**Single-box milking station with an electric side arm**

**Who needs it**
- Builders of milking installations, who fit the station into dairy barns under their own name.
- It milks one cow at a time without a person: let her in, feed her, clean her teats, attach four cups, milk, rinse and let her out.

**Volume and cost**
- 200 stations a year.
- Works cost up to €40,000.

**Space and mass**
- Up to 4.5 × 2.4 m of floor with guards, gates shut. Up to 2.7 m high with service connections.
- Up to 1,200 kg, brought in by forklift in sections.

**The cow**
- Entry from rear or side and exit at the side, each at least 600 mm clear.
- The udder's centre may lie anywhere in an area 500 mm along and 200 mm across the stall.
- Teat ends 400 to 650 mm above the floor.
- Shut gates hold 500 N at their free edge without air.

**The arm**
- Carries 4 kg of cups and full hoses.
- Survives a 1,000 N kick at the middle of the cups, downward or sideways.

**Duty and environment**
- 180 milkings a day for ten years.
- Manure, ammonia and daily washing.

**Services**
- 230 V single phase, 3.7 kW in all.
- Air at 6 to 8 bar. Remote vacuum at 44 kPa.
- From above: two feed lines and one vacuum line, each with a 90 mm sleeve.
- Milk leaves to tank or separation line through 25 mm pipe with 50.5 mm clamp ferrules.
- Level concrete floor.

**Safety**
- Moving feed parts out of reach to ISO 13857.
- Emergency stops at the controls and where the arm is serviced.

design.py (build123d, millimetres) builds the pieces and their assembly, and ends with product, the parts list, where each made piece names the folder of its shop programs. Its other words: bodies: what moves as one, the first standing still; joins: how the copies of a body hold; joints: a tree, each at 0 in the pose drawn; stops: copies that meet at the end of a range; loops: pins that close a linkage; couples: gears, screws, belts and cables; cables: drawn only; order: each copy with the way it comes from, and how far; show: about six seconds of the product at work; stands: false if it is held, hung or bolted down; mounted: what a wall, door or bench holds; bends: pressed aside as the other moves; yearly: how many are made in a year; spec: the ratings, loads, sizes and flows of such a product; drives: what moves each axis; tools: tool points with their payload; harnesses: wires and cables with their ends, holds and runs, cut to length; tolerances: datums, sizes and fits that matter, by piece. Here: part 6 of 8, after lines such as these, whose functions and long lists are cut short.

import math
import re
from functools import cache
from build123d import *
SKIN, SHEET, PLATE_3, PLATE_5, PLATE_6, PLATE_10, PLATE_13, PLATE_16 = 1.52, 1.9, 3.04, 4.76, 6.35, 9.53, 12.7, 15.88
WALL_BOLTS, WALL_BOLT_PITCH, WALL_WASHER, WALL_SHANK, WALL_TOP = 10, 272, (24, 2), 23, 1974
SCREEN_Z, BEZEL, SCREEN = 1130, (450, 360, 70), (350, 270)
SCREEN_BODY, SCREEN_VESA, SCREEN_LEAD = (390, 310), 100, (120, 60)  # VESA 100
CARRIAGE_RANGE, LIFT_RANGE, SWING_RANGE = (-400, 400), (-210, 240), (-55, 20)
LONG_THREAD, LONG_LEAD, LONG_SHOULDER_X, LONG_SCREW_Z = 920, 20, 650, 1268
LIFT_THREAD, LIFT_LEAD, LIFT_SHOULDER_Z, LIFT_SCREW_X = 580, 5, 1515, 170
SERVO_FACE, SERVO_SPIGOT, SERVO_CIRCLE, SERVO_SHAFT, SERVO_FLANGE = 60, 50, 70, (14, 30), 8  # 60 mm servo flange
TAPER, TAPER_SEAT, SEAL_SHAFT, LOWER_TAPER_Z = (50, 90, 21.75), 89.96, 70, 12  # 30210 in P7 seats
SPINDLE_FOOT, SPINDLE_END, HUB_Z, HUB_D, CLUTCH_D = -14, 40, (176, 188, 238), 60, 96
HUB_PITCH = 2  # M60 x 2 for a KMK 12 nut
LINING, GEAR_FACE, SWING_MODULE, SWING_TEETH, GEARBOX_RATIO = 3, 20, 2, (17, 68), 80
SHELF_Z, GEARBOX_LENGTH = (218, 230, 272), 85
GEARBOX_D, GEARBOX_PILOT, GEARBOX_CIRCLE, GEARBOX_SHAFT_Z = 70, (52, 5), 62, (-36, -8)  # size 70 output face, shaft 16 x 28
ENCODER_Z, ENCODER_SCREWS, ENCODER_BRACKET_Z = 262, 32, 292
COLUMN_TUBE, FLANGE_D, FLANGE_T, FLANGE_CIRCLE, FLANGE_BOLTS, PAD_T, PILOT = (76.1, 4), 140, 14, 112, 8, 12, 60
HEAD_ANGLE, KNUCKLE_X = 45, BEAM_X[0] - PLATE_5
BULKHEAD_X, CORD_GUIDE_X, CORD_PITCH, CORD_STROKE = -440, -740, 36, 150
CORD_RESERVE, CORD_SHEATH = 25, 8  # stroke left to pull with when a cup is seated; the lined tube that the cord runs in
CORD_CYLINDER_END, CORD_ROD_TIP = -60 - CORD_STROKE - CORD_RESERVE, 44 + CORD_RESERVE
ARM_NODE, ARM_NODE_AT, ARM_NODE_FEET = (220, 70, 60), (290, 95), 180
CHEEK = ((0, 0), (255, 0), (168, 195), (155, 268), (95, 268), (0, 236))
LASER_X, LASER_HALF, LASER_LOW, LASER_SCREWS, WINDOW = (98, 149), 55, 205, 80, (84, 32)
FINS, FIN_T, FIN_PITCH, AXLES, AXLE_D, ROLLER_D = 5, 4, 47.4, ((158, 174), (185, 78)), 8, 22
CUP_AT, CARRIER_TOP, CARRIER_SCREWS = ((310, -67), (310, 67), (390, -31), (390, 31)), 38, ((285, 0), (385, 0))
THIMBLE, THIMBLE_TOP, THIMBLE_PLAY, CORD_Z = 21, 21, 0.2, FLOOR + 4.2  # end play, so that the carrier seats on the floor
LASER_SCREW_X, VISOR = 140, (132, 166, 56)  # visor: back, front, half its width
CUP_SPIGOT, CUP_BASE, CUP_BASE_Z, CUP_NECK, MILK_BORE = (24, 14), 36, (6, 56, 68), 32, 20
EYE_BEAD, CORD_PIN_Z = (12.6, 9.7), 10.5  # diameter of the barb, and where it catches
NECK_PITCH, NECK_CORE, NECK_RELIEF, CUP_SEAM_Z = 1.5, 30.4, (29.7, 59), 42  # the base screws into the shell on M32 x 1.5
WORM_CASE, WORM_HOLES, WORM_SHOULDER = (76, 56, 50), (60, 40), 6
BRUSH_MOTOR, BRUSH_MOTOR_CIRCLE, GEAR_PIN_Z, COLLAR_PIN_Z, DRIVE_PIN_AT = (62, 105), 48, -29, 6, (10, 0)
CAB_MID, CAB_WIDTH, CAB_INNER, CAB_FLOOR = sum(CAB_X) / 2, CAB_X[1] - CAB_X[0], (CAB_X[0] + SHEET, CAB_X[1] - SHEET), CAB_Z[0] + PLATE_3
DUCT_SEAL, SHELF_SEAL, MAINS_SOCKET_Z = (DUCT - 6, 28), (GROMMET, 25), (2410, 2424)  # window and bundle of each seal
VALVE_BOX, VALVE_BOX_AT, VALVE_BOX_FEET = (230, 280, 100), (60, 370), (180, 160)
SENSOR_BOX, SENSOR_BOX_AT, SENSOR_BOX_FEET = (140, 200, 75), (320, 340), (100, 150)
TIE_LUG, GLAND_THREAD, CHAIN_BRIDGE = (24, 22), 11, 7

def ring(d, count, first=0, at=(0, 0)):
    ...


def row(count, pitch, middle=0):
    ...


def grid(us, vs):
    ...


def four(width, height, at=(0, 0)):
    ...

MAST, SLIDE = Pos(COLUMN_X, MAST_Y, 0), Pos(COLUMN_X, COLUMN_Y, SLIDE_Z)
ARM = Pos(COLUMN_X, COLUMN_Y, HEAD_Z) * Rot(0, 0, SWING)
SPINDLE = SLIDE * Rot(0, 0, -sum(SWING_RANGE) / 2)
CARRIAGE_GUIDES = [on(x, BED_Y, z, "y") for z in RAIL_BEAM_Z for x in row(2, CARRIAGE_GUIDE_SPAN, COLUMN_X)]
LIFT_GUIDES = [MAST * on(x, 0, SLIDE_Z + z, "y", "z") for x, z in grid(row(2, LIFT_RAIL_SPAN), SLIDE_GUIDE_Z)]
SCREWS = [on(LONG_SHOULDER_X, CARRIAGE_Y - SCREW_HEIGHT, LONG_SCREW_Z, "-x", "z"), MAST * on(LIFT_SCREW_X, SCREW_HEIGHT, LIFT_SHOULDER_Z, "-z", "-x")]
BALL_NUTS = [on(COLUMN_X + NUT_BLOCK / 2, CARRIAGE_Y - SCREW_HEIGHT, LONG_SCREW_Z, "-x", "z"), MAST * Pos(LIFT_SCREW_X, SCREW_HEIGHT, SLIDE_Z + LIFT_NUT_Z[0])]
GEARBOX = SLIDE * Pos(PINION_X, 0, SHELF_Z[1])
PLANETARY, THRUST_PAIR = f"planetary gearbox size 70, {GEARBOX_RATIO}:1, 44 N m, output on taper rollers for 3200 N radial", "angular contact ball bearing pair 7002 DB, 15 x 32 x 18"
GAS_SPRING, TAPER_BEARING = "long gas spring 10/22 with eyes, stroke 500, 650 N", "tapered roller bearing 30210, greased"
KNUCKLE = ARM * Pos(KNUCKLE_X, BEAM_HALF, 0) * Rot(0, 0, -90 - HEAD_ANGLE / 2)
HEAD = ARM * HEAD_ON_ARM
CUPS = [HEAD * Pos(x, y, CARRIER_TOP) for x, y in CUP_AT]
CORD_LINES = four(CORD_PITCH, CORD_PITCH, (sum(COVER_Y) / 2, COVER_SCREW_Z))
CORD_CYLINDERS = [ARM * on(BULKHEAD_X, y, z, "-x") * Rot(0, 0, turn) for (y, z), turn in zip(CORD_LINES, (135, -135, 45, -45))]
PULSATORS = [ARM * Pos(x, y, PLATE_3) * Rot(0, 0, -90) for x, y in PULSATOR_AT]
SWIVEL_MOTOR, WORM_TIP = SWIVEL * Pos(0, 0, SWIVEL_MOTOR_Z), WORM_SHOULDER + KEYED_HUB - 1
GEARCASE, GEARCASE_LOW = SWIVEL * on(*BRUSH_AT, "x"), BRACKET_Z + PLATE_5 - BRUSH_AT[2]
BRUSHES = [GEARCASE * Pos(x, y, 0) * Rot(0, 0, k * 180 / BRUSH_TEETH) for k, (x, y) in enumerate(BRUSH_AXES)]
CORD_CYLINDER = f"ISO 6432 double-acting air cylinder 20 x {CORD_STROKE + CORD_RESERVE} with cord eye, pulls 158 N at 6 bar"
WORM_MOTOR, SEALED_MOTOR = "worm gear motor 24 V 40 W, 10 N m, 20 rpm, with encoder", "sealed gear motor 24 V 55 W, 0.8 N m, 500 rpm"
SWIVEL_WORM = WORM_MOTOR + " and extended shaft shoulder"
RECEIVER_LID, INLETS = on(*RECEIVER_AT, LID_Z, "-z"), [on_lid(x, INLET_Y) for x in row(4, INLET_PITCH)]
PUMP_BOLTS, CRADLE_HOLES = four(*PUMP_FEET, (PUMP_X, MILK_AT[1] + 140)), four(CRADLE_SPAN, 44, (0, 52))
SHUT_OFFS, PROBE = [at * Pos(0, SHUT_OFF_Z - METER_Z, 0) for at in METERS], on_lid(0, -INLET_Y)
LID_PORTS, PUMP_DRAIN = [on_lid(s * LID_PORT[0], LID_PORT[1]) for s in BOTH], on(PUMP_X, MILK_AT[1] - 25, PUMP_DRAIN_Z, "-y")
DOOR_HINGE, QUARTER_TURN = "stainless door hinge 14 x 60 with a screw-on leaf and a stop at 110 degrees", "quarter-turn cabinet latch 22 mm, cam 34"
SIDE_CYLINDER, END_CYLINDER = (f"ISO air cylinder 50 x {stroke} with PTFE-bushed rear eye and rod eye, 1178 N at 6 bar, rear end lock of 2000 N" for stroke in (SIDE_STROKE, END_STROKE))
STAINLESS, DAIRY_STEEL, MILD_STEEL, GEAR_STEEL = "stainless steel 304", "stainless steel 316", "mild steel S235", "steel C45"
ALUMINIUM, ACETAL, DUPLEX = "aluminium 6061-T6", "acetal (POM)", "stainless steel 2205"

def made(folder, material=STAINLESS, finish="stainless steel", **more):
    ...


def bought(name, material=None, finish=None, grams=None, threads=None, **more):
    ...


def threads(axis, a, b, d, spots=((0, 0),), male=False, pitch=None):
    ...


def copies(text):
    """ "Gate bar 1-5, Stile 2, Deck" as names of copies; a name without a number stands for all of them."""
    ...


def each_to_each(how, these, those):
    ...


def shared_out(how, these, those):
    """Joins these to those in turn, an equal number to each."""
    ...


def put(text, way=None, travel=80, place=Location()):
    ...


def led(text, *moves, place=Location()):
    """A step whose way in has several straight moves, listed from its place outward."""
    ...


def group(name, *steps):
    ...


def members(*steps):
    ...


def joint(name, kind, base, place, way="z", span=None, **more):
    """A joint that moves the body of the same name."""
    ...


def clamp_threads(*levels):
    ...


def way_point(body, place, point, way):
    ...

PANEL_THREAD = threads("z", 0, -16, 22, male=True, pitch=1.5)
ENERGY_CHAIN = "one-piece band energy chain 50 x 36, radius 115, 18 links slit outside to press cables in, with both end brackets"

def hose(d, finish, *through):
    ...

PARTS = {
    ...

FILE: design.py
    "Eye nut": (1, bought("ISO4032 M8")),
    "Swing housing": (1, made("swing_housing", ALUMINIUM, "anodised aluminium")),
    "Housing screw": (6, bought("ISO4762 M8x30")),
    "Taper cup": (2, bought(TAPER_BEARING, "bearing steel", "ground steel", 178)),
    "Taper cone": (2, bought(TAPER_BEARING, "bearing steel", "ground steel", 362)),
    "Spindle seal": (2, bought("double-lip shaft seal 70 x 90 x 10, NBR", "rubber NBR", "black rubber", 55)),
    "Seal sleeve": (1, made("seal_sleeve")),
    "Spindle": (1, made("spindle")),
    "Spindle key": (1, bought("key DIN 6885 A, 12 x 8 x 40, A4", "stainless steel", None, 28)),
    "Spindle nut": (1, bought("self-locking bearing nut KMK 10, M50 x 1.5", "steel", "blackened steel", 180, threads("z", 0, 14, TAPER[0], pitch=1.5))),
    "Clutch hub": (1, made("clutch_hub")),
    "Ring pin": (2, bought("ISO2338 5x14")),
    "Stop post": (1, bought("hardened stainless dowel pin 20 m6 x 60, ISO 8734 C1", "stainless steel", "ground steel", 147)),
    "Stop ring": (1, made("stop_ring")),
    "Gear guard": (1, made("gear_guard")),
    "Gear guard lid": (1, made("gear_guard_lid")),
    "Gear guard screw": (2, bought("ISO4762 M6x12")),
    "Lining": (2, bought("friction lining 96 x 60 x 3", "phenolic", "brown plastic", 25)),
    "Swing wheel": (1, made("swing_wheel", GEAR_STEEL, "blackened steel")),
    "Thrust ring": (1, made("thrust_ring")),
    "Clutch spring": (1, bought("torque limiter disc spring 92 x 61 x 3, 5.1 high when free, 7 kN as set: slips at 190 N m", "spring steel", "blackened steel", 88)),
    "Clutch nut": (1, bought("self-locking bearing nut KMK 12, M60 x 2", "steel", "blackened steel", 220, threads("z", 0, 14, HUB_D, pitch=HUB_PITCH))),
    "End washer": (1, made("end_washer")),
    "Spindle bolt": (1, bought("ISO4017 M10x25")),
    "Encoder magnet": (1, bought("MAGNET 10x3")),
    "Swing encoder": (1, bought("contactless absolute encoder, 14 bit, CAN, 24 V 1 W", "aluminium", "anodised aluminium", 90, threads("z", 0, 8, 4, grid(row(2, ENCODER_SCREWS), [0])))),
    "Encoder screw": (2, bought("ISO4762 M4x10")),
    "Encoder bracket": (1, made("encoder_bracket")),
    "Bracket screw": (2, bought("ISO4762 M6x16")),
    "Gearbox shelf": (1, made("gearbox_shelf", ALUMINIUM, "anodised aluminium")),
    "Shelf screw": (4, bought("ISO4762 M6x30")),
    "Mesh dowel": (4, bought("ISO2338 5x28")),
    "Gearbox": (1, bought(PLANETARY, "steel", "grey steel", 1250, threads("z", 0, 10, 5, ring(GEARBOX_CIRCLE, 4, 45)) + threads("z", GEARBOX_LENGTH, GEARBOX_LENGTH - 14, 5, ring(SERVO_CIRCLE, 4, 45)))),
    "Gearbox output": (1, bought(PLANETARY, "steel", "bright steel", 180)),
    "Gearbox input": (1, bought(PLANETARY, "steel", "bright steel", 170, clamp_threads(GEARBOX_LENGTH - 14))),
    "Gearbox screw": (4, bought("ISO4762 M5x20")),
    "Swing pinion": (1, made("swing_pinion", "alloy steel 42CrMo4", "blackened steel")),
    "Pinion screw": (1, bought("ISO4026 M5x6")),
    "Column": (1, made("column")),
    "Column flange": (1, made("column_flange")),
    "Flange screw": (8, bought("ISO4017 M8x25")),
    "Beam": (1, made("beam")),
    "Beam pad": (1, made("beam_pad")),
    "Beam rib": (2, made("beam_rib")),
    "Swivel doubler": (1, made("swivel_doubler", DUPLEX)),
    "Beam tray": (1, made("beam_tray")),
    "Tray nut": (6, bought("CLINCH M5")),
    "Tray screw": (6, bought("ISO7380 M5x10")),
    "Tray stay": (1, made("tray_stay")),
    "Stay screw": (2, bought("ISO7380 M4x10")),
    "Beam end": (1, made("beam_end")),
    "Knuckle plate": (2, made("knuckle_plate")),
    "Knuckle wall": (1, made("knuckle_wall")),
    "Cylinder cover": (1, made("cylinder_cover")),
    "Cover screw": (6, bought("ISO4762 M4x8")),
    "Cover lug": (2, made("cover_lug")),
    "Cylinder bulkhead": (1, made("cylinder_bulkhead")),
    "Cord bulkhead": (1, made("cord_bulkhead")),
    "Cord eye": (4, made("cord_eye", ACETAL, "white plastic")),
    "Cord cylinder": (4, bought(CORD_CYLINDER, "stainless steel and aluminium", "aluminium", 185, threads("z", 0, 20, 22, male=True, pitch=1.5))),
    "Cord rod": (4, bought(CORD_CYLINDER, STAINLESS, "chrome", 110)),
    "Cylinder nut": (4, bought("nose nut M22 x 1.5", STAINLESS, "stainless steel", 14, threads("z", 0, 8, 22, pitch=1.5))),
    "Root plate": (1, made("root_plate")),
    "Root back": (1, made("root_back")),
    "Root floor": (1, made("root_floor")),
    "Foot pad": (1, bought("pressure-sensitive safety bumper 305 x 280 x 15, four-wire, ISO 13856-3, trips at 50 N", "foam EPDM", "black rubber", 450)),
    "Root hood": (1, made("root_hood")),
    "Hood screw": (4, bought("ISO7380 M5x8")),
    "Hood nut": (4, bought("CLINCH M5")),
    "Root screw": (6, bought("ISO7380 M5x16")),
    "Arm node": (1, bought("valve terminal with four 5/2 valves, two motor outputs and CAN I/O, separate 24 V for logic and loads, IP67", "aluminium and PA6", "grey plastic", 1100, threads("z", 0, 15, 5, grid(row(2, ARM_NODE_FEET), [0])))),
    "Pulsator base": (2, made("pulsator_base", ACETAL, "black plastic")),
    "Pulse stem": (6, bought("hose stem 8 mm with M8 stud and sealing ring", STAINLESS, "stainless steel", 14, threads("z", 0, -16, 8, male=True))),
    "Pulse valve": (4, bought("3/2 pulsation solenoid with plunger and face seals, 24 V 4 W", "steel and copper", "black plastic", 110, threads("z", 0, -20, 10, male=True))),
    "Pulse board": (2, made("pulse_board", "FR4", "green")),
    "Board pillar": (12, bought("hexagon pillar M3 x 6, male and female", "brass", None, 1, threads("z", 0, -6, 3, male=True) + threads("z", 6, 1, 3))),
    "Board screw": (12, bought("ISO4762 M3x6")),
    "Pulsator lid": (2, made("pulsator_lid", "ABS", "#1f62c9 plastic")),
    "Lid screw": (2, bought("ISO4762 M4x16")),
    "Head cheek": (2, made("head_cheek")),
    "Head back": (1, made("head_back")),
    "Head floor": (1, made("head_floor")),
    "Head hood": (1, made("head_hood")),
    "Laser pane": (1, made("laser_pane", "acrylic", "clear")),
    "Laser": (1, bought("teat-finding laser scanner, 100 to 400 mm, 24 V 6 W, IP67", "aluminium", "#8a1414 paint", 520, threads("z", CHEEK[3][1] - SHEET, CHEEK[3][1] - 10, 4, grid([LASER_SCREW_X], row(2, LASER_SCREWS))))),
    "Laser visor": (1, made("laser_visor")),
    "Laser screw": (2, bought("ISO7380 M4x10")),
    "Hose fin": (5, made("hose_fin", ACETAL, "black plastic")),
    "Hose roller": (8, made("hose_roller", ACETAL, "white plastic")),
    "Roller axle": (2, made("roller_axle")),
    "Axle screw": (4, bought("ISO7380 M4x10")),
    "Cup carrier": (1, made("cup_carrier", ACETAL, "black plastic")),
    "Cord thimble": (4, made("cord_thimble")),
    "Carrier screw": (2, bought("ISO7380 M6x20")),
    "Teat nozzle": (1, bought("spray nozzle with check valve, 30 degree cone leaning 25, 0.7 l/min at 3 bar, M8 stud and 6 mm side inlet", "PP", "blue plastic", 6, threads("z", 0, -16, 8, male=True))),
    "Cup foot": (4, made("cup_foot", ACETAL, "white plastic")),
    "Cord pin": (4, bought("ISO2338 3x32")),
    "Cup base": (4, made("cup_base", DAIRY_STEEL, "stainless steel", threads=threads("z", CUP_BASE_Z[2], NECK_RELIEF[1], CUP_NECK, male=True, pitch=NECK_PITCH))),
    "Milk nipple": (8, made("milk_nipple", DAIRY_STEEL, "stainless steel")),
    "Cup shell": (4, made("cup_shell", "PPSU", "#e6dcb4 plastic", threads=threads("z", *CUP_BASE_Z[1:], CUP_NECK, pitch=NECK_PITCH))),
    "Pulse nipple": (4, made("pulse_nipple", DAIRY_STEEL, "stainless steel")),
    "Liner": (4, made("liner", "rubber NBR", "black rubber")),
    "Swivel motor": (1, bought(SWIVEL_WORM, "aluminium and steel", "grey paint", 1150, threads("z", 0, -10, 5, four(*WORM_HOLES)))),
    "Swivel shaft": (1, bought(SWIVEL_WORM, STAINLESS, "stainless steel", 200, threads("z", WORM_TIP, WORM_TIP - 14, 6))),
    "Swivel motor screw": (4, bought("ISO7380 M5x16")),
    "Kingpin": (1, made("kingpin", DUPLEX)),
    "Swivel bush": (1, bought("food-grade PEEK flange bush 30/34 x 37, 120 MPa at rest", "PEEK", "dark grey plastic", 11)),
    "Swivel hub": (1, made("swivel_hub")),
    "Tolerance ring": (1, bought("stainless tolerance ring 26 x 28 x 15 for torque limiting: slips at 30 N m", STAINLESS, None, 3)),
    "Slip sleeve": (1, made("slip_sleeve")),
    "Swivel bumper": (2, bought("stick-on rubber bumper 16 x 9.5", "rubber EPDM", "black rubber", 2)),
    "Keyed hub": (1, made("keyed_hub")),
    "Hub washer": (2, made("hub_washer")),
    "Hub screw": (2, bought("ISO7380 M6x16")),
    "Swivel arm": (1, made("swivel_arm")),
    "Brush bracket": (1, made("brush_bracket")),
    "Bracket gusset": (1, made("bracket_gusset")),
    "Brush block": (1, made("brush_block", ACETAL, "white plastic")),
    "Brush lid": (1, made("brush_lid", ACETAL, "white plastic")),
    "Lid dowel": (2, bought("ISO2338 4x16")),
    "Gearcase screw": (4, bought("ISO4762 M5x35")),
    "Gearcase foot screw": (2, bought("ISO7380 M6x20")),
    "Brush inner": (4, bought("BEARING 6001")),
    "Brush outer": (4, bought("BEARING 6001")),
    "Brush seal": (2, bought("lip seal 12 x 22 x 7, FKM", "rubber FKM", "black rubber", 4)),
    "Brush shaft": (2, made("brush_shaft")),
    "Brush gear": (2, made("brush_gear", ACETAL, "white plastic")),
    "Brush collar": (2, made("brush_collar")),
    "Drive pin": (2, bought("ISO2338 3x16")),
    "Brush pin": (4, bought("ISO2338 3x24")),
    "Brush": (2, bought("teat brush roller 66 x 140, soft nylon tufts on a 12 mm core", "PA6", "#2f6fc0 plastic", 110)),
    "Brush cap": (2, made("brush_cap", ACETAL, "white plastic")),
    "Cap washer": (2, bought("wide washer 6.4 x 18 x 1.6, ISO 7093, A2", STAINLESS, None, 2.8)),
    "Brush screw": (2, bought("ISO7380 M6x20")),
    "Brush motor": (1, bought(SEALED_MOTOR, "steel and aluminium", "black paint", 950, threads("z", 0, -8, 4, ring(BRUSH_MOTOR_CIRCLE, 4, 45)))),
    "Brush motor shaft": (1, bought(SEALED_MOTOR, STAINLESS, "stainless steel", 28)),
    "Brush motor screw": (4, bought("ISO4762 M4x20")),
    "Motor cap": (1, made("motor_cap", "ABS", "white plastic")),
    "Cabinet floor": (1, made("cabinet_floor")),
    "Cabinet leg": (4, made("cabinet_leg")),
    "Leg foot": (4, made("leg_foot")),
    "Inner side": (1, made("inner_side")),
    "Cabinet shim": (4, bought("shim washer 6.6 x 24 x 2, A2", STAINLESS, None, 6.6)),
    "Cabinet screw": (4, bought("ISO7380 M6x20")),
    "Outer side": (1, made("outer_side")),
    "Cabinet back": (1, made("cabinet_back")),
    "Partition": (1, made("partition")),
    "Wet bay nut": (24, bought("CLINCH M5")),
    "Wash bay nut": (10, bought("CLINCH M5")),
    "Plate nut": (4, bought("CLINCH M6")),
    "Cable duct": (1, made("cable_duct")),
    "Cabinet shelf": (1, made("cabinet_shelf")),
    "Grommet": (3, bought("open grommet for a 60 mm hole in 3 mm sheet", "rubber EPDM", "black rubber", 15)),
    "Bundle grommet": (2, bought("grommet for a 60 mm hole in 3 mm sheet, bore 42, stretched on the 44 mm hose bundle", "rubber EPDM", "black rubber", 17)),
    "Duct seal": (2, bought("half of a split multi-cable grommet for a 74 mm window", "rubber EPDM", "black rubber", 42)),
    "Shelf seal": (2, bought("half of a split multi-cable grommet for a 60 mm window", "rubber EPDM", "black rubber", 28)),
    "Door frame": (1, made("door_frame")),
    "Cabinet roof": (1, made("cabinet_roof")),
    "Roof pipe": (3, made("roof_pipe")),
    "Mains pipe": (1, made("mains_pipe")),
    "Mains socket": (1, bought("weld-on reducing socket 42.4 mm to M25 x 1.5", STAINLESS, None, 100, threads("z", MAINS_SOCKET_Z[1] - MAINS_SOCKET_Z[0], 0, 25, pitch=1.5))),
    "Mains gland": (1, bought("screw gland M25 x 1.5, IP68, closed on a 13 mm cable", "PA6", "black plastic", 18, threads("z", 0, -GLAND_THREAD, 25, male=True, pitch=1.5))),
    "Feed box": (1, made("feed_box")),
    "Hopper wall": (1, made("hopper_wall")),
    "Hopper slope": (1, made("hopper_slope")),
    "Feed spout": (1, made("feed_spout")),
    "Spout guard": (1, made("spout_guard")),
    "Feeder flange": (1, made("feeder_flange")),
    "Feeder nut": (4, bought("CLINCH M5")),
    "Feeder screw": (8, bought("ISO7380 M5x10")),
    "Feed motor": (1, bought(WORM_MOTOR, "aluminium and steel", "grey paint", 1150, threads("z", 0, -10, 5, four(*WORM_HOLES)))),
    "Feed shaft": (1, bought(WORM_MOTOR, STAINLESS, "stainless steel", 160, threads("z", WORM_TIP, WORM_TIP - 14, 6))),
    "Auger": (1, bought("coreless feed spiral 66 x 25, pitch 55, sold by the metre", STAINLESS, "stainless steel", 346)),
    "Receiver body": (1, made("receiver_body", DAIRY_STEEL, "stainless steel")),
    "Receiver bottom": (1, made("receiver_bottom", DAIRY_STEEL, "stainless steel")),
    "Receiver top": (1, made("receiver_top", DAIRY_STEEL, "stainless steel")),
    "Level probe": (1, bought("two-point level probe 24 V 1 W with weld-in sleeve, rod 400", DAIRY_STEEL, "stainless steel", 360)),
    "Spray head": (1, bought("weld-in spray lance 10 x 70 with hose stem and check valve", DAIRY_STEEL, "stainless steel", 35)),
    "Vacuum sensor": (1, bought("flush vacuum transmitter 0 to 100 kPa, 24 V 0.5 W, with weld-in sleeve", DAIRY_STEEL, "stainless steel", 120)),
    "Lid union": (1, bought("hygienic clamp union 304 mm: two weld ferrules, EPDM gasket and clamp", DAIRY_STEEL, "stainless steel", 2700)),
    "Riser union": (1, bought("hygienic clamp union 50.8 mm: two weld ferrules of 64, EPDM gasket and clamp", DAIRY_STEEL, "stainless steel", 480)),
    "Riser": (1, made("riser", DAIRY_STEEL, "stainless steel")),
    "Trap": (1, bought("overflow trap 5 l with float ball, side inlet, drain flap, wash jet, pulsator tapping and weld ends", DAIRY_STEEL, "stainless steel", 2300)),
    "Cradle": (1, made("cradle")),
    "Suction pipe": (1, made("suction_pipe", DAIRY_STEEL, "stainless steel")),
    "Milk pump": (1, bought("centrifugal milk pump with check valve and drain port, 3 x 230 V 550 W, weld ends", DAIRY_STEEL, "stainless steel", 11000, threads("z", CAB_FLOOR, CAB_FLOOR + 14, 8, PUMP_BOLTS))),
    "Pump screw": (4, bought("ISO4017 M8x16")),
    "Drain valve": (1, bought("hygienic solenoid valve 12 mm, shut without power, 24 V 8 W, weld end and hose stem", DAIRY_STEEL, "stainless steel", 480)),
    "Tundish": (1, made("tundish")),
    "Drain pipe": (1, made("drain_pipe")),
    "Union": (8, bought("hygienic clamp union 25 mm: two weld ferrules of 50.5, EPDM gasket and clamp", DAIRY_STEEL, "stainless steel", 260)),
    "Vacuum union": (1, bought("clamp union 88.9 mm: two weld ferrules of 106, EPDM gasket and clamp", STAINLESS, "stainless steel", 850)),
    "Milk filter": (1, bought("in-line sock filter 76 x 480, weld ends", DAIRY_STEEL, "stainless steel", 1300)),
    "Milk valve": (3, bought("three-way T-port diverter valve 25 mm with actuator 24 V 8 W, weld ends", DAIRY_STEEL, "stainless steel", 1400)),
    "Delivery pipe": (1, made("delivery_pipe", DAIRY_STEEL, "stainless steel")),
    "Pipe grommet": (1, bought("slit grommet for a 25 mm pipe in a 60 mm hole", "rubber EPDM", "black rubber", 26)),
    "Quarter meter": (4, bought("quarter milk meter with conductivity and blood sensor and valve output, 24 V 2 W, CAN", "PPSU", "#e6dcb4 plastic", 450)),
    "Shut-off valve": (4, bought("solenoid pinch valve for 14 mm milk hose, shut without power, 24 V 8 W", "steel and acetal", "black plastic", 420)),
    "Water filter": (1, bought("10 inch water filter with wall head", "PP", "#1478d2 plastic", 1500)),
    "Boiler": (1, bought("wash water heater 18 l, 230 V 2 kW, with thermostat, thermal cut-out and safety valve", "steel and foam", "white paint", 11000)),
    "Dosing pump": (2, bought("peristaltic dosing pump 24 V 8 W", "PP and steel", "grey plastic", 700)),
    "Spray pump": (1, bought("diaphragm pump 24 V 25 W, 1 l/min at 4 bar, on a wall bracket", "PP and steel", "black plastic", 900)),
    "Water valves": (1, bought("water manifold with four solenoid valves 24 V 8 W, check valves and two dosing ports", "PPSU and stainless steel", "grey plastic", 900)),
    "Mounting plate": (1, made("mounting_plate", ALUMINIUM, "aluminium")),
    "Plate screw": (4, bought("ISO4762 M6x25")),
    "Unit screw": (34, bought("ISO7380 M5x8")),
    "Gear screw": (37, bought("ISO7380 M5x8")),
    "Servo drive": (3, bought("servo drive 48 V, 11 A rated and 33 A peak, CAN, quick-stop input, brake output", "aluminium", "dark grey paint", 600)),
    "Contactor": (3, bought("four-pole contactor 32 A with mirror contact, coil 24 V 3 W", "PA6 and copper", "light grey plastic", 420)),
    "Drive supply": (1, bought("power supply 230 V to 48 V 20 A, 30 A for 3 s", "aluminium", "aluminium", 2400)),
    "Control supply": (1, bought("power supply 230 V to 24 V 15 A", "aluminium", "aluminium", 1200)),
    "Shunt regulator": (1, bought("shunt regulator for a 48 V bus with its braking resistor: clamps at 53 V, takes 1 kW for 1 s", "aluminium", "anodised aluminium", 450)),
    "Inverter": (1, bought("pump inverter 230 V 750 W, CAN, safe torque off", "PC and aluminium", "dark grey plastic", 1100)),

    "Controller": (1, bought("industrial computer with CAN, Ethernet and fused I/O whose loads have a supply of their own, 24 V 25 W", "aluminium", "anodised aluminium", 2000)),
    "Mounting rail": (2, bought("top-hat rail 35 x 7.5, EN 60715, 220 long", "steel", "zinc steel", 80)),
    "Mains terminals": (1, bought("clip-on distribution block L, N and PE, with four 10 A fuses", "PA6 and copper", "grey plastic", 300)),
    "Main switch": (1, bought("clip-on two-pole RCBO 230 V 20 A, 30 mA", "PA6 and copper", "white plastic", 220)),
    "Fuse block": (1, bought("clip-on 24 V distributor with fuses of 2 A and 10 A", "PA6 and copper", "grey plastic", 300)),
    "Safety relay": (1, bought("clip-on safety relay 24 V 2 W: three two-channel inputs, instant and 0.3 s outputs, contactor feedback, manual reset", "PA6 and copper", "yellow plastic", 280)),
    "Earth screw": (4, bought("ISO4762 M6x12")),
    "Earth washer": (4, bought("serrated lock washer M6, DIN 6798", STAINLESS, None, 0.35)),
    "Earth stud": (5, bought("weld-on earth stud M6 x 16 with foot, serrated washer and nut, A2", STAINLESS, None, 9)),
    "Tie mount": (13, bought("screw-on cable tie saddle 44 x 16", "PA6", "white plastic", 4)),
    "Valve board": (1, made("valve_board", "FR4", "green")),
    "Upper door": (1, made("upper_door")),
    "Lower door": (1, made("lower_door")),
    "Upper seal": (1, bought("hollow door gasket 12 x 27, 3.7 m", "foam EPDM", "black rubber", 130)),
    "Lower seal": (1, bought("hollow door gasket 12 x 27, 2.9 m", "foam EPDM", "black rubber", 100)),
    "Hinge foot": (4, bought(DOOR_HINGE, STAINLESS, "stainless steel", 52)),
    "Hinge cap": (4, bought(DOOR_HINGE, STAINLESS, "stainless steel", 40)),
    "Hinge screw": (8, bought("ISO7380 M5x8")),
    "Hinge nut": (8, bought("CLINCH M5")),
    "Lock": (4, bought(QUARTER_TURN, "zinc", "chrome", 55, PANEL_THREAD)),
    "Lock cam": (4, bought(QUARTER_TURN, "steel", "zinc steel", 42)),
    "White button": (1, bought("push button 22 mm, lit 24 V, 1 NO: start", "PA6", "white plastic", 22, PANEL_THREAD)),
    "Black button": (1, bought("push button 22 mm, 1 NO: pause", "PA6", "black plastic", 22, PANEL_THREAD)),
    "Blue button": (1, bought("push button 22 mm, 1 NO: reset", "PA6", "blue plastic", 22, PANEL_THREAD)),
    "Stop button": (2, bought("latching mushroom stop button 22 mm, 2 NC, 24 V", "PA6", "red plastic", 50, PANEL_THREAD)),
    "Stop collar": (2, bought("guard collar 72 mm for a stop button", "PA6", "yellow plastic", 35)),
    "Panel ring": (9, bought("panel nut M22 x 1.5, 27 across flats", "brass", "nickel", 10, threads("z", 0, 5, 22, pitch=1.5))),
    "Sign": (1, made("sign", "acrylic", "clear")),
    "Sign lamp": (1, bought("LED edge light 460 long, 24 V 4 W", "aluminium", "anodised aluminium", 150)),
    "Sign washer": (4, bought("wide washer 6.4 x 18 x 1.6, ISO 7093, A2", STAINLESS, None, 2.8)),
    "Sign screw": (4, bought("ISO7380 M6x30")),
    "Sign nut": (4, bought("ISO4032 M6")),
    "Rinse hanger": (1, made("rinse_hanger")),
    "Hanger bolt": (2, bought("ISO4017 M6x20")),
    "Rinse jet": (4, made("rinse_jet", ACETAL, "white plastic")),
    "Jet stem": (4, bought("hose stem 8 mm with M10 stud", STAINLESS, "stainless steel", 26, threads("z", 0, -25, 10, male=True))),
    "Brush nozzle": (1, bought("spray nozzle with check valve, 30 degree cone leaning 25, 0.7 l/min at 3 bar, M8 stud and 6 mm side inlet", "PP", "blue plastic", 6, threads("z", 0, -16, 8, male=True))),
    "Kerb plate": (2, made("kerb_plate")),
    "Wall sheet": (2, made("wall_sheet")),
    "Wall screw": (20, bought("button screw M8 x 25 with captive washer 24 x 2, A2", STAINLESS, None, 18, threads("z", 0, -WALL_SHANK, 8, male=True))),
    "Rear roof sheet": (1, made("rear_roof_sheet")),
    "Roof sheet": (1, made("roof_sheet")),
    "Front roof sheet": (1, made("front_roof_sheet")),
    "Roof grommet": (4, bought("membrane grommet for a 36 mm hole in 1.5 mm sheet", "rubber EPDM", "black rubber", 7)),
    "Roof screw": (12, bought("ISO7380 M6x20")),
    "End sheet": (1, made("end_sheet")),
    "End screw": (6, bought("ISO7380 M6x20")),
    "Narrow panel": (2, made("narrow_panel")),
    "Wide panel": (1, made("wide_panel")),
    "Screen panel": (1, made("screen_panel")),
    "Panel nut": (8, bought("CLINCH M6")),
    "Sill screw": (8, bought("ISO4762 M6x12")),
    "Panel screw": (8, bought("ISO7380 M6x20")),
    "Screen bezel": (1, made("screen_bezel")),
    "Touch screen": (1, bought("17 inch touch panel computer, IP65, 24 V 35 W, VESA 100", "aluminium and glass", "#8fa8c8 plastic", 5200, threads("z", BEZEL[2], BEZEL[2] - 10, 4, four(SCREEN_VESA, SCREEN_VESA)))),
    "Screen screw": (4, bought("ISO4762 M4x8")),
    "Hoop": (2, made("hoop")),
    "Centre post": (1, made("centre_post")),
    "Post cap": (1, made("post_cap")),
    "Stall foot": (3, made("stall_foot")),
    "Top rail": (2, made("top_rail")),
    "Hoop tie": (2, made("hoop_tie")),
    "Cross tube": (2, made("cross_tube")),
    "Anchor bar": (1, made("anchor_bar")),
    "Hoop plate": (2, made("hoop_plate")),
    "Hoop bolt": (4, bought("ISO4017 M10x35")),
    "Cross plate": (2, made("cross_plate")),
    "Top bolt": (8, bought("ISO4017 M8x30")),
    "Deck": (1, made("deck")),
    "Gate valves": (1, bought("valve island in IP66 box: soft-start dump valve for all air, five 5/3 venting valves 24 V 2 W, regulator for soft closing, five switch inputs", "PC", "white plastic", 2800, threads("z", 0, 10, 5, four(*VALVE_BOX_FEET)))),
    "Cow sensor": (1, bought("photocell and tag reader 24 V 6 W, in IP66 box", "PC", "grey plastic", 900, threads("z", 0, 10, 5, four(*SENSOR_BOX_FEET)))),
    "Deck screw": (8, bought("ISO7380 M5x10")),
    "Tube lug": (6, made("tube_lug")),
    "Post lug": (3, made("post_lug")),
    "Plate lug": (1, made("plate_lug")),
    "Hinge bush": (10, bought("food-grade polymer flange bush 16/18 x 12", "filled pa6 with solid lubricant", "dark grey plastic", 1.22)),
    "Hinge pin": (10, bought("shoulder screw 16 x 16, M12, ISO 7379, A2", STAINLESS, "stainless steel", 75, threads("z", 0, -18, 12, male=True))),
    "Stile": (5, made("stile")),
    "Stile plug": (10, made("stile_plug")),
    "Side frame": (2, made("side_frame")),
    "Head frame": (1, made("head_frame")),
    "Rear frame": (2, made("rear_frame")),
    "Side bar": (10, made("side_bar")),
    "Head bar": (4, made("head_bar")),
    "Rear bar": (10, made("rear_bar")),
    "Flank rail": (1, made("flank_rail")),
    "Gate clevis": (2, made("gate_clevis")),
    "Gate post": (4, made("gate_post")),
    "Crank post": (5, made("crank_post")),
    "Rail post": (1, made("rail_post")),
    "Head crank": (1, made("head_crank")),
    "Rear crank": (2, made("rear_crank")),
    "Cylinder bracket": (2, made("cylinder_bracket")),
    "Side cylinder": (2, bought(SIDE_CYLINDER, "aluminium", "anodised aluminium", 2300)),
    "Side rod": (2, bought(SIDE_CYLINDER, STAINLESS, "chrome", 1550)),
    "End cylinder": (3, bought(END_CYLINDER, "aluminium", "anodised aluminium", 1800)),
    "End rod": (3, bought(END_CYLINDER, STAINLESS, "chrome", 1200)),
    "Gate switch": (5, bought("clamp-in magnetic cylinder switch 24 V for a 6 mm slot, with lead", "PA6", "black plastic", 4)),
    "Eye pin": (8, bought("shoulder screw 16 x 25, M12, ISO 7379, A2", STAINLESS, "stainless steel", 88, threads("z", 0, -18, 12, male=True))),
    "Clevis pin": (2, bought("shoulder screw 16 x 40, M12, ISO 7379, A2", STAINLESS, "stainless steel", 112, threads("z", 0, -18, 12, male=True))),
    "Trough shell": (1, made("trough_shell")),
    "Trough cheek": (2, made("trough_cheek")),
    "Trough pan": (1, made("trough_pan")),
    "Trough neck": (1, made("trough_neck")),
    "Feed chute": (1, made("feed_chute")),
    "Guard post": (4, made("guard_post", MILD_STEEL, "zinc steel")),
    "Guard foot": (4, made("guard_foot", MILD_STEEL, "zinc steel")),
    "Guard cap": (4, made("guard_cap", MILD_STEEL, "zinc steel")),
    "Guard rail": (3, made("guard_rail", MILD_STEEL, "zinc steel")),
    "Tie lug": (10, made("tie_lug")),
    "Energy chain": (1, bought(ENERGY_CHAIN, "PA6", "#1f62c9 plastic", 220, flexible=True)),
    "Chain end": (2, bought(ENERGY_CHAIN, "PA6", "black plastic", 45)),
    "Chain screw": (2, bought("ISO7380 M5x16")),
    "Chain arm screw": (2, bought("ISO7380 M5x10")),
    "Conduit gland": (2, bought("conduit fitting M32 x 1.5 for 17 mm corrugated conduit", "PA6", "black plastic", 24, threads("z", 0, -GLAND_THREAD, 32, male=True, pitch=1.5))),
    "Conduit nut": (2, bought("gland lock nut M32 x 1.5", "PA6", "black plastic", 4, threads("z", 0, 6, 32, pitch=1.5))),
    "Lead gland": (1, bought("screw gland M16 x 1.5, closed on a 5.6 mm cable", "PA6", "black plastic", 9, threads("z", 0, -GLAND_THREAD, 16, male=True, pitch=1.5))),
    "Lead nut": (1, bought("gland lock nut M16 x 1.5", "PA6", "black plastic", 1.3, threads("z", 0, 5, 16, pitch=1.5))),
}

# Screws in the carriage, lift, arm, feeder and gates are set with thread locker.
# Stainless weldments are passivated in the bath; both frames and the cabinet are too long for it, and their seams are pickled with paste.
bodies, joins, joints, loops, couples, drives, order, mounted, cords, harnesses, closing = {"frame": ["Main post-1"]}, [], [], [], [], [], [], [], [], [], []

# Main frame: TIG welded in a jig
joins += each_to_each("weld", "Rail beam, Low beam, Top beam", "Main post") + shared_out("weld", "Main foot", "Main post")
joins += shared_out("weld", "Rail bed", "Rail beam") + shared_out("weld", "Outrigger", "Main post") + shared_out("weld", "Outrigger", "Upright")
joins += each_to_each("weld", "Sill, Header", "Upright") + each_to_each("weld", "Hose bridge", "Rail beam 2")
for tube, nuts in {"Rail beam 1": ", ".join(f"Wall nut {2 * k + 1}" for k in range(WALL_BOLTS)), "Rail beam 2": ", ".join(f"Wall nut {2 * k + 2}" for k in range(WALL_BOLTS)) + ", Chain nut",
                   "Top beam": "Wall nut 21-28, Cover nut 1-6", "Header": "Cover nut 7-20", "Sill": "Wall nut 29, Cover nut 21-22", "Upright 1": "Cover nut 26-28", "Upright 2": "Cover nut 30-32",
                   "Main post 1": "Cover nut 23-25, Hoop nut 1-2", "Main post 2": "Cover nut 29, Hoop nut 3-4"}.items():
    joins += each_to_each("crimp", nuts, tube)  # rivet nuts, upset behind the wall by a setting tool
mounted += copies("Main foot")
order += [put("Main foot 1"), put("Main post 1", "z"), put("Rail beam, Low beam, Top beam", "x"), put("Main post 2", "x"), put("Main foot 2", "x", 300),
          put("Rail bed, Outrigger", "y"), put("Upright", "y"), put("Sill", "-z"), put("Header", "z"), put("Hose bridge", "y")]


# Carriage, lift and swing
def screw_drive(k, screw, ball_nut, nut_block):
    at, feet = SCREWS[k - 1], f"{4 * k - 3}-{4 * k}"
    return group(f"screw {k}", put(f"{screw}, {ball_nut}"), put(nut_block, "z", 600, BALL_NUTS[k - 1]), put(f"Nut screw {feet}", "-z", 40, BALL_NUTS[k - 1]),
                 put(f"Bearing block {2 * k - 1}", "-z", 90, at), put(f"Thrust inner {k}, Thrust outer {k}", "-z", 90, at), put(f"Bearing cap {k}", "-z", 90, at),
                 put(f"Cap screw {feet}, Screw lock nut {k}", "-z", 90, at), put(f"Coupling {k}", "-z", 90, at), put(f"Bearing block {2 * k}", "z", 60, at),
                 put(f"Tail inner {k}, Tail outer {k}", "z", 60, at), put(f"Buffer {4 * k - 3}-{4 * k - 2}", "z", 30, at), put(f"Buffer {4 * k - 1}-{4 * k}", "-z", 30, at))


def screw_motor(k, servo):
    return [put(f"Block screw {4 * k - 3}-{4 * k}", "y"), put(f"Motor plate {k}", "-z", 60, SCREWS[k - 1]), put(f"Block screw {2 * k + 7}-{2 * k + 8}", "y"),
            put(servo, "-z", 60, SCREWS[k - 1]), put(f"Servo screw {4 * k - 3}-{4 * k}", "-z", 180, SCREWS[k - 1]), put(f"Clamp screw {2 * k - 1}-{2 * k}", "y")]


column = group("column", put("Column"), put("Column flange", "-z"), put("Spindle", "z"), put("Stop ring", "z", 260))
clutch = [put("Seal sleeve", "z", 100), put("Spindle nut", "z", 100), put("Spindle key", "y", 60, SPINDLE), *[put(name, "z") for name in ("Clutch hub", "Lining 1", "Swing wheel", "Lining 2")],
          put("Ring pin 1", "-x", 80, SPINDLE), put("Ring pin 2", "x", 80, SPINDLE),
          *[put(name, "z") for name in ("Thrust ring", "Clutch spring", "Clutch nut", "End washer", "Spindle bolt", "Encoder magnet")]]
reducer = group("reducer", put("Gearbox, Gearbox output, Gearbox input"), put("Swing pinion", "-z"), put("Pinion screw", "y"), put("Gearbox shelf", "-z", 100), put("Gearbox screw", "-z"))
order[5:5] = [put("Screw base", "y")]
order += [put("Tie lug 3", "z", 200), put("Tie lug 4-5", "-y"), put("Wall nut 1-28, Cover nut 1-6, Hoop nut", "-y"), put("Cover nut 7-22", "y"),
          put("Cover nut 23-28", "-x"), put("Cover nut 29-32", "x"), led("Wall nut 29", ("-z", 30), ("y", 200)), led("Chain nut", ("z", 60), ("-y", 100))]
order += [put("Shim", "y"), *[put(f"Carriage rail {k}, Carriage guide {2 * k - 1}-{2 * k}", "y") for k in (1, 2)],
          put("Rail screw 1-22", "y") | {"aside": {f"Carriage guide-{k}": [-20 if k % 2 else 40, 0, 0] for k in range(1, 5)}},
          screw_drive(1, "Carriage screw", "Carriage nut", "Nut block"), put("@screw 1", "y", 500), *screw_motor(1, "Servo 1, Servo shaft 1"),
          put("Carriage plate", "y", 100), put("Guide screw 1-16, Nut block screw", "y"), group("chain arm", put("Chain arm"), put("Chain arm nut", "-z")), put("@chain arm", "y", 150), put("Arm screw 1-2", "y"),
          *[put(f"Lift rail {k}, Lift guide {2 * k - 1}-{2 * k}", "y") for k in (1, 2)],
          put("Rail screw 23-36", "y") | {"aside": {f"Lift guide-{k}": [0, 0, -15 if k % 2 else 45] for k in range(1, 5)}}, column, reducer,
          group("gear guard", put("Gear guard"), put("Gear guard lid", "z")), group("encoder", put("Encoder bracket"), put("Swing encoder", "z"), put("Encoder screw", "-z")),
          group("lift slide", put("Swing housing"), put("Taper cup 1, Taper cone 1", "-z"), put("Spindle seal 1, Stop post", "-z"), put("@column", "-z", 300), put("Taper cup 2, Taper cone 2", "z", 120),
                put("Spindle seal 2", "z", 120), *clutch, put("Lift plate", "-y"), put("Housing screw", "-y"), put("@reducer", "-x", 150), put("Shelf screw", "-y"), put("Mesh dowel", "-y"),
                put("@gear guard", "y", 220), put("Gear guard screw", "z", 500), put("@encoder", "z"), led("Bracket screw", ("y", 20), ("z", 400)), put("Upper eye screw", "y"), put("Spacer 2", "-y"), put("Gas spring, Gas spring rod", "-y"), put("Eye nut", "-y")),
          led("@lift slide", ("y", 30), ("z", 1750)), put("Guide screw 17-32", "y"), put("Servo 2, Servo shaft 2", "z"), put("Servo screw 9-12", "z", 150), put("Clamp screw 5", "y"),
          screw_drive(2, "Lift screw", "Lift nut", "Lift nut block"), put("@screw 2", "y", 150), put("Lift nut screw", "y"), *screw_motor(2, "Lift servo, Lift servo shaft"),
          put("Spacer 1", "-x", 100), put("Lower eye screw, Loop arm", "y"), put("Arm screw 3-4", "y"),
          put("Chain end", "-y"), led("Chain screw, Chain arm screw", ("z", 60), ("-y", 100)), put("Energy chain", "-y")]
bodies |= {
    "carriage screw": copies("Carriage screw, Thrust inner 1, Tail inner 1, Screw lock nut 1, Coupling 1, Clamp screw 1-2, Servo shaft 1"),
    "carriage": copies("Carriage plate, Carriage guide, Guide screw 1-16, Carriage nut, Nut screw 1-4, Nut block, Nut block screw, Chain arm, Chain arm nut, Loop arm, Arm screw, Lift rail, "
                       "Rail screw 23-36, Bearing block 3-4, Motor plate 2, Block screw 5-8, Block screw 11-12, Thrust outer 2, Tail outer 2, Bearing cap 2, Cap screw 5-8, "
                       "Buffer 5-8, Lift servo, Servo screw 5-8, Gas spring rod, Spacer 1, Lower eye screw"),
    "lift screw": copies("Lift screw, Thrust inner 2, Tail inner 2, Screw lock nut 2, Coupling 2, Clamp screw 3-4, Lift servo shaft"),
    "lift": copies("Lift plate, Lift guide, Guide screw 17-32, Lift nut, Nut screw 5-8, Lift nut block, Lift nut screw, Gas spring, Spacer 2, Upper eye screw, Eye nut, "
                   "Swing housing, Housing screw, Taper cup, Spindle seal, Stop post, Gear guard, Gear guard lid, Gear guard screw, Swing encoder, Encoder screw, Encoder bracket, Bracket screw, "
                   "Gearbox shelf, Shelf screw, Mesh dowel, Gearbox, Gearbox screw, Servo 2, Servo screw 9-12"),
    "swing": members(column, *clutch) + copies("Taper cone, Flange screw"),
    "swing pinion": copies("Swing pinion, Pinion screw, Gearbox output"),
    "swing rotor": copies("Servo shaft 2, Gearbox input, Clamp screw 5")}
joints += [joint("carriage", "slide", "frame", CARRIAGE_GUIDES[0], "x", CARRIAGE_RANGE), joint("carriage screw", "hinge", "frame", SCREWS[0]),
           joint("lift", "slide", "carriage", LIFT_GUIDES[0], "x", LIFT_RANGE), joint("lift screw", "hinge", "carriage", SCREWS[1]),
           joint("swing", "hinge", "lift", SLIDE, "z", SWING_RANGE), joint("swing pinion", "hinge", "lift", GEARBOX), joint("swing rotor", "hinge", "lift", GEARBOX * Pos(0, 0, GEARBOX_LENGTH))]
couples += [{"follows": "carriage screw", "drive": "carriage", "ratio": 360 / LONG_LEAD, "between": ["Carriage screw-1", "Carriage nut-1"], "unit": True},
            {"follows": "lift screw", "drive": "lift", "ratio": 360 / LIFT_LEAD, "between": ["Lift screw-1", "Lift nut-1"], "unit": True},
            {"follows": "swing pinion", "drive": "swing", "ratio": -SWING_TEETH[1] / SWING_TEETH[0], "between": ["Swing pinion-1", "Swing wheel-1"]},
            {"follows": "swing rotor", "drive": "swing pinion", "ratio": GEARBOX_RATIO, "between": ["Gearbox input-1", "Gearbox output-1"], "unit": True}]
drives += [{"joint": "carriage", "by": ["Servo-1", "Servo shaft-1"], "rated": 350, "peak": 1000, "speed": 500},
           {"joint": "lift", "by": ["Lift servo-1", "Lift servo shaft-1"], "rated": 1430, "peak": 2100, "speed": 250, "brake": True},  # 1.27 N m on a lead of 5; the drive limits the peak
           {"joint": "swing", "by": ["Servo-2", "Servo shaft-2"], "rated": 110, "peak": 190, "speed": 45}]
joins += each_to_each("weld", "Screw base", "Rail beam") + each_to_each("weld", "Column flange, Spindle", "Column") + [["Encoder magnet-1", "Spindle bolt-1", "glue"]]
joins += shared_out("press", "Thrust inner 1, Tail inner 1, Thrust inner 2, Tail inner 2", "Carriage screw, Lift screw")
joins += shared_out("clamp", "Carriage screw, Servo shaft 1, Lift screw, Lift servo shaft", "Coupling") + [["Gearbox input-1", "Servo shaft-2", "clamp"]]
joins += each_to_each("press", "Taper cup, Spindle seal, Stop post", "Swing housing") + each_to_each("press", "Ring pin", "Clutch hub") + [["Stop ring-1", "Spindle-1", "weld"]]
joins += shared_out("press", "Mesh dowel", "Swing housing, Gearbox shelf") + each_to_each("press", "Chain arm nut", "Chain arm") + [["Gear guard lid-1", "Gear guard-1", "weld"]]
joins += shared_out("glue", "Shim 1-22", "Rail bed") + shared_out("glue", "Shim 23-28", "Screw base 1, Screw base 2, Screw base 1")  # they stick to the upright faces while the rails go on


# Arm: beam, knuckle, head and root housing are one TIG weldment
weldment = group("arm frame", put("Beam"), put("Tie lug 9-10, Beam rib, Swivel doubler", "-z", 200), put("Beam pad, Kingpin, Cover lug, Cylinder bulkhead, Cord bulkhead", "z"), put("Beam end", "-x", 80, ARM), put("Root plate", "x", 80, ARM),
                 put("Root floor", "x", 80, ARM), put("Root back", "x", 80, ARM), put("Knuckle plate", "-x", 80, ARM), put("Head back", "x", 80, HEAD), put("Knuckle wall", "x", 80, KNUCKLE),
                 put("Head floor", "-z"), put("Head cheek", "x", 450, HEAD), put("Head hood", "z"))
tray_group = group("beam tray", put("Beam tray"), put("Tray nut 1-3", "y", 30, ARM), put("Tray nut 4-6", "-y", 30, ARM),
                   led("Tray stay", ("x", 20), ("z", 60), place=ARM), put("Stay screw 1", "-y", 30, ARM), put("Stay screw 2", "y", 30, ARM))
guides = group("hose guides", put("Hose fin 1"), put("Roller axle", "y", 60, HEAD),
               *[put(text, "y", 200, HEAD) for k in range(1, FINS) for text in (f"Hose roller {2 * k - 1}-{2 * k}", f"Hose fin {k + 1}")])
pulsators = [group(f"pulsator {k}", put(f"Pulsator base {k}"), put(f"Pulse stem {2 * k - 1}-{2 * k}", "-x", 40, at), put(f"Pulse stem {k + 4}", "y", 40, at),
                   put(f"Pulse valve {2 * k - 1}-{2 * k}, Board pillar {4 * k - 3}-{4 * k}", "z"), put(f"Pulse board {k}", "z"), put(f"Board screw {4 * k - 3}-{4 * k}", "z"))
             for k, at in enumerate(PULSATORS, 1)]
cups = [group(f"cup {k}", put(f"Cup base {k}"), put(f"Milk nipple {k}", "-x", 40, HEAD), put(f"Cup foot {k}", "-z"), put(f"Cord pin {k}", "y", 60, HEAD), put(f"Cup shell {k}", "z"),
              led(f"Pulse nipple {k}", ("x", 28), ("z", 170), place=HEAD), put(f"Liner {k}", "z", 200)) for k in range(1, 5)]
# Both bearings go onto the bare shaft, pushed by their inner rings; the seals go in last, over a fitting sleeve.
shafts = [group(f"brush {k}", put(f"Brush shaft {k}"), put(f"Brush gear {k}", "-z", 60, at), put(f"Brush pin {2 * k - 1}", "y", 60, at),
                put(f"Brush inner {2 * k - 1}, Brush outer {2 * k - 1}", "z", 190, at), put(f"Brush inner {2 * k}, Brush outer {2 * k}", "-z", 60, at)) for k, at in enumerate(BRUSHES, 1)]
brush_lid = group("brush lid", put("Brush lid"), put("Brush motor, Brush motor shaft", "-z", 80, GEARCASE), put("Brush motor screw", "z", 60, GEARCASE), put("Motor cap", "-z", 40, GEARCASE))
gearcase = group("gearcase", put("Brush block"), put("Lid dowel", "-z", 30, GEARCASE),
                 put("@brush 1", "-z", 220, GEARCASE), put("@brush 2", "-z", 220, GEARCASE), put("@brush lid", "-z", 80, GEARCASE), put("Gearcase screw", "-z", 60, GEARCASE),
                 put("Brush seal", "z", 170, GEARCASE), put("Brush collar", "z", 170, GEARCASE), *[put(f"Brush pin {2 * k}", "y", 70, at) for k, at in enumerate(BRUSHES, 1)],
                 *[put(name, "z", 170, GEARCASE) for name in ("Drive pin", "Brush", "Brush cap", "Cap washer", "Brush screw")])
brush_unit = group("brush unit", put("Swivel arm"), put("Swivel hub", "-x", 60, ARM), put("Brush bracket", "-y", 60, ARM), put("Bracket gusset", "x", 60, ARM), put("Tie lug 8", "z"),
                   put("Swivel bush", "-z"), put("Tolerance ring", "z"), put("Slip sleeve", "z"), put("Swivel bumper 1", "-y", 30, ARM), put("Swivel bumper 2", "y", 30, ARM),
                   put("@gearcase", "z"), put("Gearcase foot screw", "-z"))
arm = group("arm", put("@arm frame"), led("Hood nut 1-2", ("-y", 15), ("z", 320), place=ARM), led("Hood nut 3-4", ("y", 15), ("z", 320), place=ARM), put("Bundle grommet 1", "x", 40, ARM),
            put("Conduit gland 2, Lead gland", "z"), put("Conduit nut 2, Lead nut", "-z", 200), put("Cord eye", "-x", 30, ARM), *[put(f"Cord cylinder {k}, Cord rod {k}", "x", 80, ARM) for k in range(1, 5)], put("Cylinder nut", "-x", 80, ARM),
            put("Swivel motor, Swivel shaft", "-z", 240), put("Swivel motor screw", "z"), led("Laser pane", ("-x", 30), ("-z", 300), place=HEAD), led("Laser", ("-z", 60), ("-x", 25), ("-z", 240), place=HEAD),
            put("Laser visor", "z"), put("Laser screw", "z"), put("@hose guides", "x", 320, HEAD), put("Axle screw 1-2", "-y", 30, HEAD), put("Axle screw 3-4", "y", 30, HEAD), put("Cord thimble", "z"), put("Cup carrier", "z"),
            put("Carrier screw", "-z"), put("Teat nozzle", "z"), put("@pulsator 1", "z", 320), put("@pulsator 2", "z", 320), put("Arm node", "z", 320), put("Root screw", "-z"), put("Foot pad", "-z"),
            put("Cylinder cover", "z", 100), put("Cover screw 1-3", "-y", 30, ARM), put("Cover screw 4-6", "y", 30, ARM), put("@brush unit", "z", 120), put("Hub washer 1", "z"), put("Hub screw 1", "z"))
arm_covers = [put("Pulsator lid", "z", 300), put("Lid screw", "z", 300), put("@beam tray", "-z"), put("Root hood", "z", 310),
              put("Tray screw 1-3, Hood screw 1-2", "-y", 30, ARM), put("Tray screw 4-6, Hood screw 3-4", "y", 30, ARM)]
order += [weldment, tray_group, guides, *pulsators, *cups, *shafts, brush_lid, gearcase, brush_unit, arm, put("@arm", "-z", 60), *[led(f"Flange screw {k + 1}", ("z", 240), ("y" if k < FLANGE_BOLTS / 2 else "-y", 1200), place=ARM) for k in range(FLANGE_BOLTS)]]
closing += [*arm_covers, *[put(f"@cup {k}", "z", 40) for k in range(1, 5)]]
for k in (1, 2):
    bodies[f"brush {k}"] = copies(f"Brush shaft {k}, Brush gear {k}, Brush inner {2 * k - 1}-{2 * k}, Brush collar {k}, Brush pin {2 * k - 1}-{2 * k}, Drive pin {k}, Brush {k}, Brush cap {k}, Cap washer {k}, Brush screw {k}")
bodies["brush 1"] += ["Brush motor shaft-1"]
bodies["brush swivel"] = [name for name in members(brush_unit, gearcase, brush_lid, *shafts) if name not in bodies["brush 1"] + bodies["brush 2"]] + copies("Swivel shaft, Hub washer 1, Hub screw 1")
bodies["swing"] += [name for name in members(weldment, tray_group, guides, *pulsators, arm, *arm_covers) if name not in bodies["brush swivel"] + copies("Cord rod")]
joints += [joint("brush swivel", "hinge", "swing", SWIVEL_MOTOR, "z", (0, 180 - HEAD_ANGLE)), *[joint(f"brush {k}", "hinge", "brush swivel", at) for k, at in enumerate(BRUSHES, 1)]]
couples += [{"follows": "brush 2", "drive": "brush 1", "ratio": -1, "between": ["Brush gear-2", "Brush gear-1"]}]
drives += [{"joint": "brush swivel", "by": ["Swivel motor-1", "Swivel shaft-1"], "rated": 10, "peak": 20, "speed": 120},
           {"joint": "brush 1", "by": ["Brush motor-1", "Brush motor shaft-1"], "rated": 0.8, "peak": 2, "speed": 3000}]
# To attach, the rod runs out under air and leaves its cord slack under the cover, so that the teat bears only the cup; to take off, it pulls the cup home.
for k, (cup, (u, v), (y, z)) in enumerate(zip(cups, CUP_AT, CORD_LINES), 1):
    bodies |= {f"cup {k}": members(cup), f"cord {k}": [f"Cord rod-{k}"]}
    joints += [joint(f"cord {k}", "slide", "swing", CORD_CYLINDERS[k - 1], "z", (0, CORD_STROKE)), joint(f"cup {k}", "slide", "swing", CUPS[k - 1], "z", (0, CORD_STROKE), comes_out=True)]
    couples += [{"follows": f"cup {k}", "drive": f"cord {k}", "ratio": 1, "cable": True}]
    drives += [{"joint": f"cord {k}", "by": [f"Cord cylinder-{k}", f"Cord rod-{k}"], "rated": 110, "peak": 158, "speed": 300}]
    sheath = [way_point("swing", ARM, (CORD_GUIDE_X - PLATE_10 - 3, y, z), "-x"), way_point("swing", HEAD, (0, 40 - y / 2, z - 4), "x"),
              way_point("swing", HEAD, (190, v, CORD_Z), "x"), way_point("swing", HEAD, (u - THIMBLE / 2, v, CORD_Z), "x")]
    cords += [hose(CORD_SHEATH, "grey plastic", *sheath),
              hose(3, "white plastic", way_point(f"cord {k}", ARM, (BULKHEAD_X - CORD_ROD_TIP, y, z), "-x"), *sheath,
                   way_point("swing", HEAD, (u, v, THIMBLE_TOP), "z"), way_point(f"cup {k}", HEAD, (u, v, CARRIER_TOP + CORD_PIN_Z), "z"))]
joins += each_to_each("weld", "Beam pad, Beam rib, Swivel doubler, Kingpin, Cover lug, Cylinder bulkhead, Cord bulkhead, Beam end, Root plate", "Beam") + each_to_each("weld", "Root plate, Root back", "Root floor")
joins += each_to_each("weld", "Beam end, Head back, Knuckle wall", "Knuckle plate") + each_to_each("weld", "Head back, Head floor, Head hood", "Head cheek")
joins += [["Head floor-1", "Head back-1", "weld"], ["Laser pane-1", "Head hood-1", "glue"], ["Motor cap-1", "Brush motor-1", "glue"], ["Foot pad-1", "Root floor-1", "glue"], ["Kingpin-1", "Swivel doubler-1", "weld"]]
joins += each_to_each("weld", "Bracket gusset", "Swivel arm, Brush bracket") + each_to_each("press", "Tolerance ring", "Swivel hub, Slip sleeve") + each_to_each("press", "Lid dowel", "Brush block")
joins += each_to_each("glue", "Swivel bumper", "Swivel arm")  # one meets the head, the other the cylinder cover, where the swivel takes its zero after every cow
joins += each_to_each("weld", "Swivel hub, Brush bracket", "Swivel arm") + each_to_each("press", "Tray nut", "Beam tray") + each_to_each("snap", "Cord eye", "Cord bulkhead")
joins += shared_out("weld", "Milk nipple 1-4", "Cup base") + shared_out("press", "Cup foot", "Cup base")
joins += shared_out("press", "Liner", "Cup shell")  # its head is stretched over the rim, and it is changed by hand
joins += shared_out("press", "Pulse nipple", "Cup shell") + shared_out("press", "Cord pin", "Cup base") + each_to_each("press", "Hood nut", "Root floor") + [["Swivel bush-1", "Swivel hub-1", "press"]]
joins += shared_out("press", "Brush inner", "Brush shaft")  # a push fit on h9 bar, held by retaining compound
joins += shared_out("press", "Brush pin", "Brush shaft") + shared_out("press", "Drive pin", "Brush collar")
joins += each_to_each("press", "Brush outer 1, Brush outer 3, Brush seal", "Brush block") + each_to_each("press", "Brush outer 2, Brush outer 4", "Brush lid")

# End cabinet: a TIG-welded sheet body, bolted to the casing and then fitted out
joins += each_to_each("weld", "Cabinet floor, Cabinet back, Partition, Cabinet shelf, Door frame, Feed box, Cabinet roof", "Inner side, Outer side")
joins += each_to_each("weld", "Cabinet leg", "Cabinet floor") + shared_out("weld", "Leg foot", "Cabinet leg") + each_to_each("weld", "Cable duct, Cabinet floor", "Cabinet back, Partition")
joins += each_to_each("weld", "Hopper wall, Hopper slope", "Cabinet back, Feed box") + each_to_each("weld", "Roof pipe, Mains pipe", "Cabinet roof")
joins += shared_out("weld", "Feed spout, Spout guard, Auger", "Feed box, Feed spout, Keyed hub") + each_to_each("press", "Feeder nut", "Cabinet back")
joins += each_to_each("weld", "Lid union, Receiver bottom, Cradle", "Receiver body") + each_to_each("weld", "Tundish, Drain pipe", "Cabinet floor")
joins += each_to_each("weld", "Lid union, Milk nipple 5-8, Riser union, Level probe, Spray head, Vacuum sensor", "Receiver top")
joins += shared_out("weld", "Riser union, Drain valve, Mains socket", "Riser, Milk pump, Mains pipe")
joins += each_to_each("press", "Wet bay nut, Wash bay nut, Plate nut", "Partition") + shared_out("weld", "Earth stud", "Cabinet shelf, Cabinet shelf, Cabinet shelf, Upper door, Lower door")
joins += each_to_each("weld", "Riser, Vacuum union", "Trap") + [["Vacuum union-1", "Roof pipe-3", "weld"]]
milk_line = copies("Receiver bottom, Suction pipe, Union 5, Milk pump, Union 1, Milk valve 1, Union 6, Milk filter, Union 2, Milk valve 2, Union 4, Delivery pipe, Union 7, Milk valve 3, Union 3")
joins += [[a, b, "weld"] for a, b in zip(milk_line, milk_line[1:])] + [["Union-8", "Milk valve-3", "weld"]]
joins += shared_out("snap", "Mains terminals, Main switch, Fuse block, Safety relay", "Mounting rail")
joins += each_to_each("press", "Hinge nut", "Outer side") + shared_out("weld", "Hinge cap", "Upper door, Lower door")
joins += shared_out("glue", "Upper seal, Lower seal, Sign lamp", "Upper door, Lower door, Sign")
joins += shared_out("glue", "Duct seal, Shelf seal", "Partition, Cabinet shelf")  # bedded in sealant against the wet bay's vapour
mounted += copies("Leg foot")
doors = [group("upper door", put("Upper door"), put("Hinge cap 1-2, Hinge foot 1-2", "x"), put("Tie lug 6-7, Earth stud 4", "-y"), put("Upper seal", "-y"), put("Stop collar 1, Spacer 7-10", "y"),
               put("Lock 1-2, White button, Black button, Blue button, Stop button 1, Sign", "y"), put("Panel ring 1-2, Panel ring 5-8", "-y"), put("Lock cam 1-2", "-y"),
               put("Sign lamp, Sign washer", "y"), put("Sign screw", "y"), put("Sign nut", "-y")),
         group("lower door", put("Lower door"), put("Hinge cap 3-4, Hinge foot 3-4", "x"), put("Earth stud 5", "-y"), put("Lower seal", "-y"), put("Lock 3-4", "y"), put("Panel ring 3-4", "-y"), put("Lock cam 3-4", "-y"))]
order += [group("auger", put("Keyed hub"), put("Auger", "-y", 100)),
          group("feeder", put("Feeder flange"), put("Feed motor, Feed shaft", "y", 100), put("Feeder screw 1-4", "-y", 100), put("@auger", "-y", 100), put("Hub washer 2", "-y", 400), put("Hub screw 2", "-y", 400)),
          group("partition", put("Partition"), put("Wet bay nut", "y"), put("Wash bay nut, Plate nut", "-y")), group("shelf", put("Cabinet shelf"), put("Earth stud 1-2", "z"), put("Earth stud 3", "-z")),
          group("receiver", put("Receiver body"), put("Cradle", "z", 300), put("Receiver bottom", "-z"), put("Lid union", "z"), put("Receiver top", "z"),
                *[put(f"Milk nipple {k}", "z", 80, at) for k, at in enumerate(INLETS, 5)],
                *[put(name, "z", 420, at) for name, at in zip(("Level probe", "Spray head", "Vacuum sensor"), (PROBE, *LID_PORTS))],
                put("Riser union", "z", 420), put("Riser", "z"), put("Trap", "-x"), put("Suction pipe", "-z")),
          group("pump", put("Milk pump"), put("Drain valve", "-y")),
          group("gear plate", put("Mounting plate"), put("Servo drive, Contactor, Drive supply, Control supply, Shunt regulator, Inverter, Controller, Mounting rail, Tie mount 1-11, Earth washer, Board pillar 9-12", "y"),
                put("Gear screw, Earth screw, Valve board", "y", 150), put("Board screw 9-12, Mains terminals, Main switch, Fuse block, Safety relay", "y", 150)),
          group("outer side", put("Outer side"), put("Hinge nut", "-x")),
          group("duct", put("Cable duct"), put("Tie lug 1", "y"), put("Tie lug 2", "-y")),
